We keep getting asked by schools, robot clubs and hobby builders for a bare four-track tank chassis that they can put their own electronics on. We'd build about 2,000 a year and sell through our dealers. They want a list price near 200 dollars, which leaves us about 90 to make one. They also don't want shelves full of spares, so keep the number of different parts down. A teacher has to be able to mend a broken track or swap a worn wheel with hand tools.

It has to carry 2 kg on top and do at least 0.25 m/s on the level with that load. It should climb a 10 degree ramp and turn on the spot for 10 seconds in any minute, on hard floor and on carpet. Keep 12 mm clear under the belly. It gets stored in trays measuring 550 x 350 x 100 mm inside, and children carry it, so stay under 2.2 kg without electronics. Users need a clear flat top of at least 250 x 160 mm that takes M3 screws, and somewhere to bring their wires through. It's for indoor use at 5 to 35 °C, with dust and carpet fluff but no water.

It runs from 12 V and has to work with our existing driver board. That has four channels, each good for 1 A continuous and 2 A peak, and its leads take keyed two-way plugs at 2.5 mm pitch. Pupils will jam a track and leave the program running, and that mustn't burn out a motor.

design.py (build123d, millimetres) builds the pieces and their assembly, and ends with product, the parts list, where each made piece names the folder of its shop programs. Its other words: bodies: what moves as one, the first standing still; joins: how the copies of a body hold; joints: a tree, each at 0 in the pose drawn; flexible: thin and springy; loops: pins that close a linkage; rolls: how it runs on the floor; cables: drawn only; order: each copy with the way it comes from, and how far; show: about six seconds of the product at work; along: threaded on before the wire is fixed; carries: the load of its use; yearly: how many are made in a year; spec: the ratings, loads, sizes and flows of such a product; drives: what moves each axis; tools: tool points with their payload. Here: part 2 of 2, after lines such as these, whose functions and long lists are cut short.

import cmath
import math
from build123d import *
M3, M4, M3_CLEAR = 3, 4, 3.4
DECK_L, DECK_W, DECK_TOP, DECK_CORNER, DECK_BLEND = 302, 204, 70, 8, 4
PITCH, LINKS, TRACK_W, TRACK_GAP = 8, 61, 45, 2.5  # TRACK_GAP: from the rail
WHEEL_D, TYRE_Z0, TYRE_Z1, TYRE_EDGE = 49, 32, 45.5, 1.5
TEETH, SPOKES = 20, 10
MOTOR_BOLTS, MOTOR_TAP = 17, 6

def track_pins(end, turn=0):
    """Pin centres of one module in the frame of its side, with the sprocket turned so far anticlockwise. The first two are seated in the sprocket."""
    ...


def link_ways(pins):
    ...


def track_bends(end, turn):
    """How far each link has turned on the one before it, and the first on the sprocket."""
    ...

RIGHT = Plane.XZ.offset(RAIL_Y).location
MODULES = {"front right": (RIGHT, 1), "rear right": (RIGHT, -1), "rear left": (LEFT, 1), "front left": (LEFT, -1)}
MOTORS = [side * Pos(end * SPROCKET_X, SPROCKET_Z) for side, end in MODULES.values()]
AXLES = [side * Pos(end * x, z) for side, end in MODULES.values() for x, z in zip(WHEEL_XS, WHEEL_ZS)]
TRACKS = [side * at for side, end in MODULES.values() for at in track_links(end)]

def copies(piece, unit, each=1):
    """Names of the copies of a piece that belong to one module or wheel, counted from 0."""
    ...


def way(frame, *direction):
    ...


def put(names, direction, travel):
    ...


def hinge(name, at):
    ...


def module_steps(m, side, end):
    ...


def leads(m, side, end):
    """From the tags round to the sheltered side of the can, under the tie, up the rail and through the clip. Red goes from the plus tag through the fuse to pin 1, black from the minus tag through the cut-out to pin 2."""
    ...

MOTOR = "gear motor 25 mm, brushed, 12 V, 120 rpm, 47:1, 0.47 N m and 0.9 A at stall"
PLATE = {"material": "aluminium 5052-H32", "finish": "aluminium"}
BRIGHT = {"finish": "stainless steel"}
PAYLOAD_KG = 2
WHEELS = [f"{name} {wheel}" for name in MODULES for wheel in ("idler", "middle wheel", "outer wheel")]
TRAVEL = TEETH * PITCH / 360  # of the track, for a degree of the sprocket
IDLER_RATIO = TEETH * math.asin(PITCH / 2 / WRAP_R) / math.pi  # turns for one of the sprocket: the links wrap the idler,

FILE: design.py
WHEEL_RATIO = TEETH * PITCH / (math.pi * WHEEL_D)  # and pass straight under the other two wheels
TURNING = ("Gearmotor shaft", "Coupling", "Set screw", "Inner sprocket", "Outer sprocket", "Sprocket washer", "Sprocket screw")
TRACK_LINKS = [f"{name} link {k + 1}" for name in MODULES for k in range(LINKS)]
LINK_FOLD = (-20, 55)  # how far a free link folds, from straight: backward, and toward the wheels
SEAT_ROCK = (-20, 20)  # how far a lone link rocks on its knuckle between two teeth
CLOSING = (26, 36)  # these two hinges, either side of the idler, take the angle that keeps the loop shut
WRAP, SHOW_STEP, SHOW_SECONDS = 180, 180 / TEETH, 6  # degrees of the sprocket: what the track wraps, and half a link


def pin_axis(k):
    return {"at": tuple((TRACKS[k] * Pos(0, TRACK_W / 2)).position), "axis": way(TRACKS[k], 0, 1, 0)}


def link_hinges(m, name, end):
    """The first link's knuckle is seated between two teeth of the sprocket, which carries it; each of the others turns on the link before it."""
    links, ways = TRACK_LINKS[m * LINKS:(m + 1) * LINKS], link_ways(track_pins(end))
    ranges = [SEAT_ROCK, *[[round(fold - math.degrees(cmath.phase(b / a))) for fold in LINK_FOLD] for a, b in zip(ways, ways[1:])]]
    return [{"name": link, "type": "hinge", "on": on, "moves": link, **pin_axis(m * LINKS + k), "range": list(reach), "limp": True}
            for k, (on, link, reach) in enumerate(zip([f"{name} sprocket", *links], links, ranges))]


def driven(right, left):
    """The sprockets of each side, turned so far forward, with their tracks and wheels; the chassis travels by the mean of the two sides."""
    move = {"roll": (right + left) / 2 * TRAVEL}
    for m, (name, (side, end)) in enumerate(MODULES.items()):
        degrees = right if side is RIGHT else left
        bends = track_bends(end, degrees * round(way(side, 0, 0, 1)[1]))
        move[f"{name} sprocket"] = degrees
        move.update({wheel: degrees * ratio for wheel, ratio in zip(WHEELS[3 * m:], (IDLER_RATIO, WHEEL_RATIO, WHEEL_RATIO))})
        move.update({TRACK_LINKS[m * LINKS + k]: bend for k, bend in enumerate(bends) if k not in CLOSING})
    return move


def show():
    n = round(WRAP / 2 / SHOW_STEP)
    steps = [*[(k, k) for k in (*range(1, n), *range(n, -n, -1), *range(-n, 0))], *[(k, -k) for k in (*range(n // 2), *range(n // 2, -1, -1))]]
    return [{"move": driven(right * SHOW_STEP, left * SHOW_STEP), "seconds": SHOW_SECONDS / len(steps), "steady": True} for right, left in steps]


product = {
    "name": "Four-track robot tank chassis",
    "yearly": 2000,
    "pieces": {
        "Deck": {"folder": "deck", **PLATE},
        "Rail A": {"folder": "rail_a", **PLATE},
        "Rail B": {"folder": "rail_b", **PLATE},
        "Coupling": {"folder": "coupling", "material": "brass C360", "finish": "brass"},
        "Inner sprocket": {"folder": "inner_sprocket", "material": "ABS", "finish": "#42545e plastic"},
        "Outer sprocket": {"folder": "outer_sprocket", "material": "ABS", "finish": "#42545e plastic"},
        "Axle": {"folder": "axle", "material": "stainless steel 303", **BRIGHT},
        "Idler axle": {"folder": "idler_axle", "material": "stainless steel 303", **BRIGHT},
        "Bearing spacer": {"folder": "bearing_spacer", "material": "brass C360", "finish": "brass"},
        "Inner wheel": {"folder": "inner_wheel", "material": "ABS", "finish": "black plastic"},
        "Road wheel": {"folder": "road_wheel", "material": "ABS", "finish": "#546878 plastic"},
        "Tyre": {"folder": "tyre", "material": "TPE", "finish": "black rubber"},
        "Track link": {"folder": "track_link", "material": "PA6", "finish": "black plastic"},
        "Track pin": {"folder": "track_pin", "material": "stainless steel 304", **BRIGHT},
        "Gearmotor": {"bought": MOTOR, "material": "steel", "finish": "zinc steel", "grams": 86,
                      "threads": [{"male": False, "d": M3, "pitch": 0.5, "from": [s * MOTOR_BOLTS / 2, 0, 0], "to": [s * MOTOR_BOLTS / 2, 0, -MOTOR_TAP]} for s in (1, -1)]},
        "Gearmotor shaft": {"bought": MOTOR, "material": "steel", "finish": "steel", "grams": 1.7},
        "Bearing inner ring": {"bought": "BEARING 624"},
        "Bearing outer ring": {"bought": "BEARING 624"},
        "Deck screw": {"bought": "ISO4762 M3x10", **BRIGHT},
        "Deck nut": {"bought": "ISO10511 M3"},
        "Motor screw": {"bought": "ISO7045 M3x6 with nylon patch"},
        "Set screw": {"bought": "ISO4026 M3x4 with nylon patch"},
        "Sprocket screw": {"bought": "ISO4762 M4x8 with nylon patch"},
        "Axle screw": {"bought": "ISO4762 M4x8 with nylon patch", **BRIGHT},
        "Sprocket washer": {"bought": "ISO7089 M4"},
        "Idler washer": {"bought": "large or penny washer ISO7093 M4, 12 x 1, zinc steel", "material": "mild steel", "finish": "zinc steel", "grams": 0.77},
        "Axle nut": {"bought": "ISO10511 M3"},
        "Tag sleeve": {"bought": "heat-shrink sleeve 3.2 mm, 2:1, 7 long, black", "material": "LDPE", "finish": "black plastic", "grams": 0.03},
        "Lead tie": {"bought": "cable tie 2.5 x 160, nylon, 80 N", "material": "pa66", "finish": "natural white nylon", "grams": 0.4, "flexible": True},
        "Thermal cutout": {"bought": "bimetal thermal cut-out, opens at 70 +-5 °C, closes again by itself, 2 A at 12 V DC, 20 x 7.5 x 3.5 in its insulating sleeve, a lead at each end",
                           "material": "LDPE", "finish": "black plastic", "grams": 1},
        "Lead fuse": {"bought": "resettable PTC fuse, radial, 60 V, holds 0.3 A, trips at 0.6 A, in heat-shrink sleeve", "material": "LDPE", "finish": "black plastic", "grams": 0.5},
        "Lead clip": {"bought": "nylon P-clip 3 mm, 10 wide, M4, black", "material": "pa6", "finish": "black plastic", "grams": 0.5},
        "Clip screw": {"bought": "ISO4762 M4x12", **BRIGHT},
        "Clip washer": {"bought": "ISO7089 M4"},
        "Clip nut": {"bought": "ISO10511 M4"},
        "Lead plug": {"bought": "keyed plug JST XHP-2 with crimp contacts, 2.5 mm pitch, 3 A", "material": "pa66", "finish": "white plastic", "grams": 0.25},
    },
    # Each idler's axle is set in its slot and clamped at 1.5 N m. That holds 380 N against 37 of track pull, and its flange presses the rail
    # with 62 MPa at most, a third of the yield. The idlers' axles count as part of the frame
    "bodies": {
        "frame": ["Deck-1"],
        **{f"{name} sprocket": [f"{piece}-{m + 1}" for piece in TURNING] for m, name in enumerate(MODULES)},
        **{name: [*copies("Inner wheel", w), *copies("Road wheel", w), *copies("Tyre", w), *copies("Bearing outer ring", w, 2)] for w, name in enumerate(WHEELS)},
        **{name: [*copies("Track link", k), *copies("Track pin", k)] for k, name in enumerate(TRACK_LINKS)},
    },
    "joins": [
        *[[*copies("Road wheel", w), *copies("Inner wheel", w), "glue"] for w in range(len(WHEELS))],
        *[[*copies("Tyre", w), *copies("Road wheel", w), "overmould"] for w in range(len(WHEELS))],
        *[[*copies("Outer sprocket", m), *copies("Inner sprocket", m), "press"] for m in range(len(MODULES))],
        *[[*copies("Lead tie", m), *copies("Gearmotor", m), "tie"] for m in range(len(MODULES))],
        *[[*copies("Lead tie", m), *copies("Thermal cutout", m), "tie"] for m in range(len(MODULES))],
        *[[bearing, *copies("Inner wheel", w), "press"] for w in range(len(WHEELS)) for bearing in copies("Bearing outer ring", w, 2)],
        *[[*copies("Track pin", k), *copies("Track link", k), "press"] for k in range(len(TRACKS))],
    ],
    # Each sprocket drives its track by two rows of teeth between the links' knuckles, and the track turns the three road wheels, which drive nothing.
    "joints": [*[hinge(f"{name} sprocket", at) for name, at in zip(MODULES, MOTORS)], *[hinge(name, at) for name, at in zip(WHEELS, AXLES)],
               *[joint for m, (name, (side, end)) in enumerate(MODULES.items()) for joint in link_hinges(m, name, end)]],
    "loops": [{"between": [TRACK_LINKS[k + LINKS - 1], TRACK_LINKS[k]], **pin_axis(k)} for k in range(0, len(TRACKS), LINKS)],
    # 160 mm a turn: 0.32 m/s unloaded, and 3.5 N a track for good at a quarter of the stall current. The fuse's 1.1 ohm leaves 0.43 N m, or 17 N, at stall.
    "drives": [{"joint": f"{name} sprocket", "by": copies("Gearmotor", m) + copies("Gearmotor shaft", m), "rated": 0.09, "peak": 0.43, "speed": 720} for m, name in enumerate(MODULES)],
    # No wheel touches the floor: it runs on its four tracks, 160 mm for a turn of the sprockets, and steers by running the two sides at different speeds.
    "rolls": {"along": [1, 0, 0], "wheels": []},
    "tools": [{"on": "Deck-1", "at": [0, 0, DECK_TOP], "payload_kg": PAYLOAD_KG}],
    "carries": [{"on": ["Deck-1"], "newtons": 10 * PAYLOAD_KG}],
    # The chassis carries no battery or controller; its four keyed plugs under the deck are its connector.
    # One supply rail: 12 V DC from the user's battery, through the user's 3 A slow fuse and a latching stop switch, which cuts all four drives.
    # A motor takes 0.83 A at stall, and 1.6 A for an instant when it is reversed at full speed: 3.3 A and 6.4 A in all.
    # Each of the four motors: an H-bridge channel (1 A for good, 2 A peak) > an XH extension lead > its plug (3 A) > a red lead with the fuse and a black one with the thermal cut-out (0.33 mm2) > its two solder tags.
    # The four sets are alike: pin 1 is red and goes to the plus tag. The two motors of a side turn the same way; the left side's channels are driven in reverse.
    # There is no brake, encoder, sensor or fan. The motors are fixed to the frame, so no lead crosses a joint.
    "cables": [lead for m, (side, end) in enumerate(MODULES.values()) for lead in leads(m, side, end)],
    "order": [
        {"put": ["Deck-1"]},
        *[step for m, (name, (side, end)) in enumerate(MODULES.items()) for step in (
            {"group": name, "steps": module_steps(m, side, end)}, put([f"@{name}"], (0, 0, -1), 20),
            put(copies("Deck screw", m, 2), (0, 0, 1), 12), put(copies("Deck nut", m, 2), (0, 0, -1), 8))],
    ],
    "show": show(),
    "spec": {"grams": 1800, "volts": 12, "size": [476, 307, 73]},
}
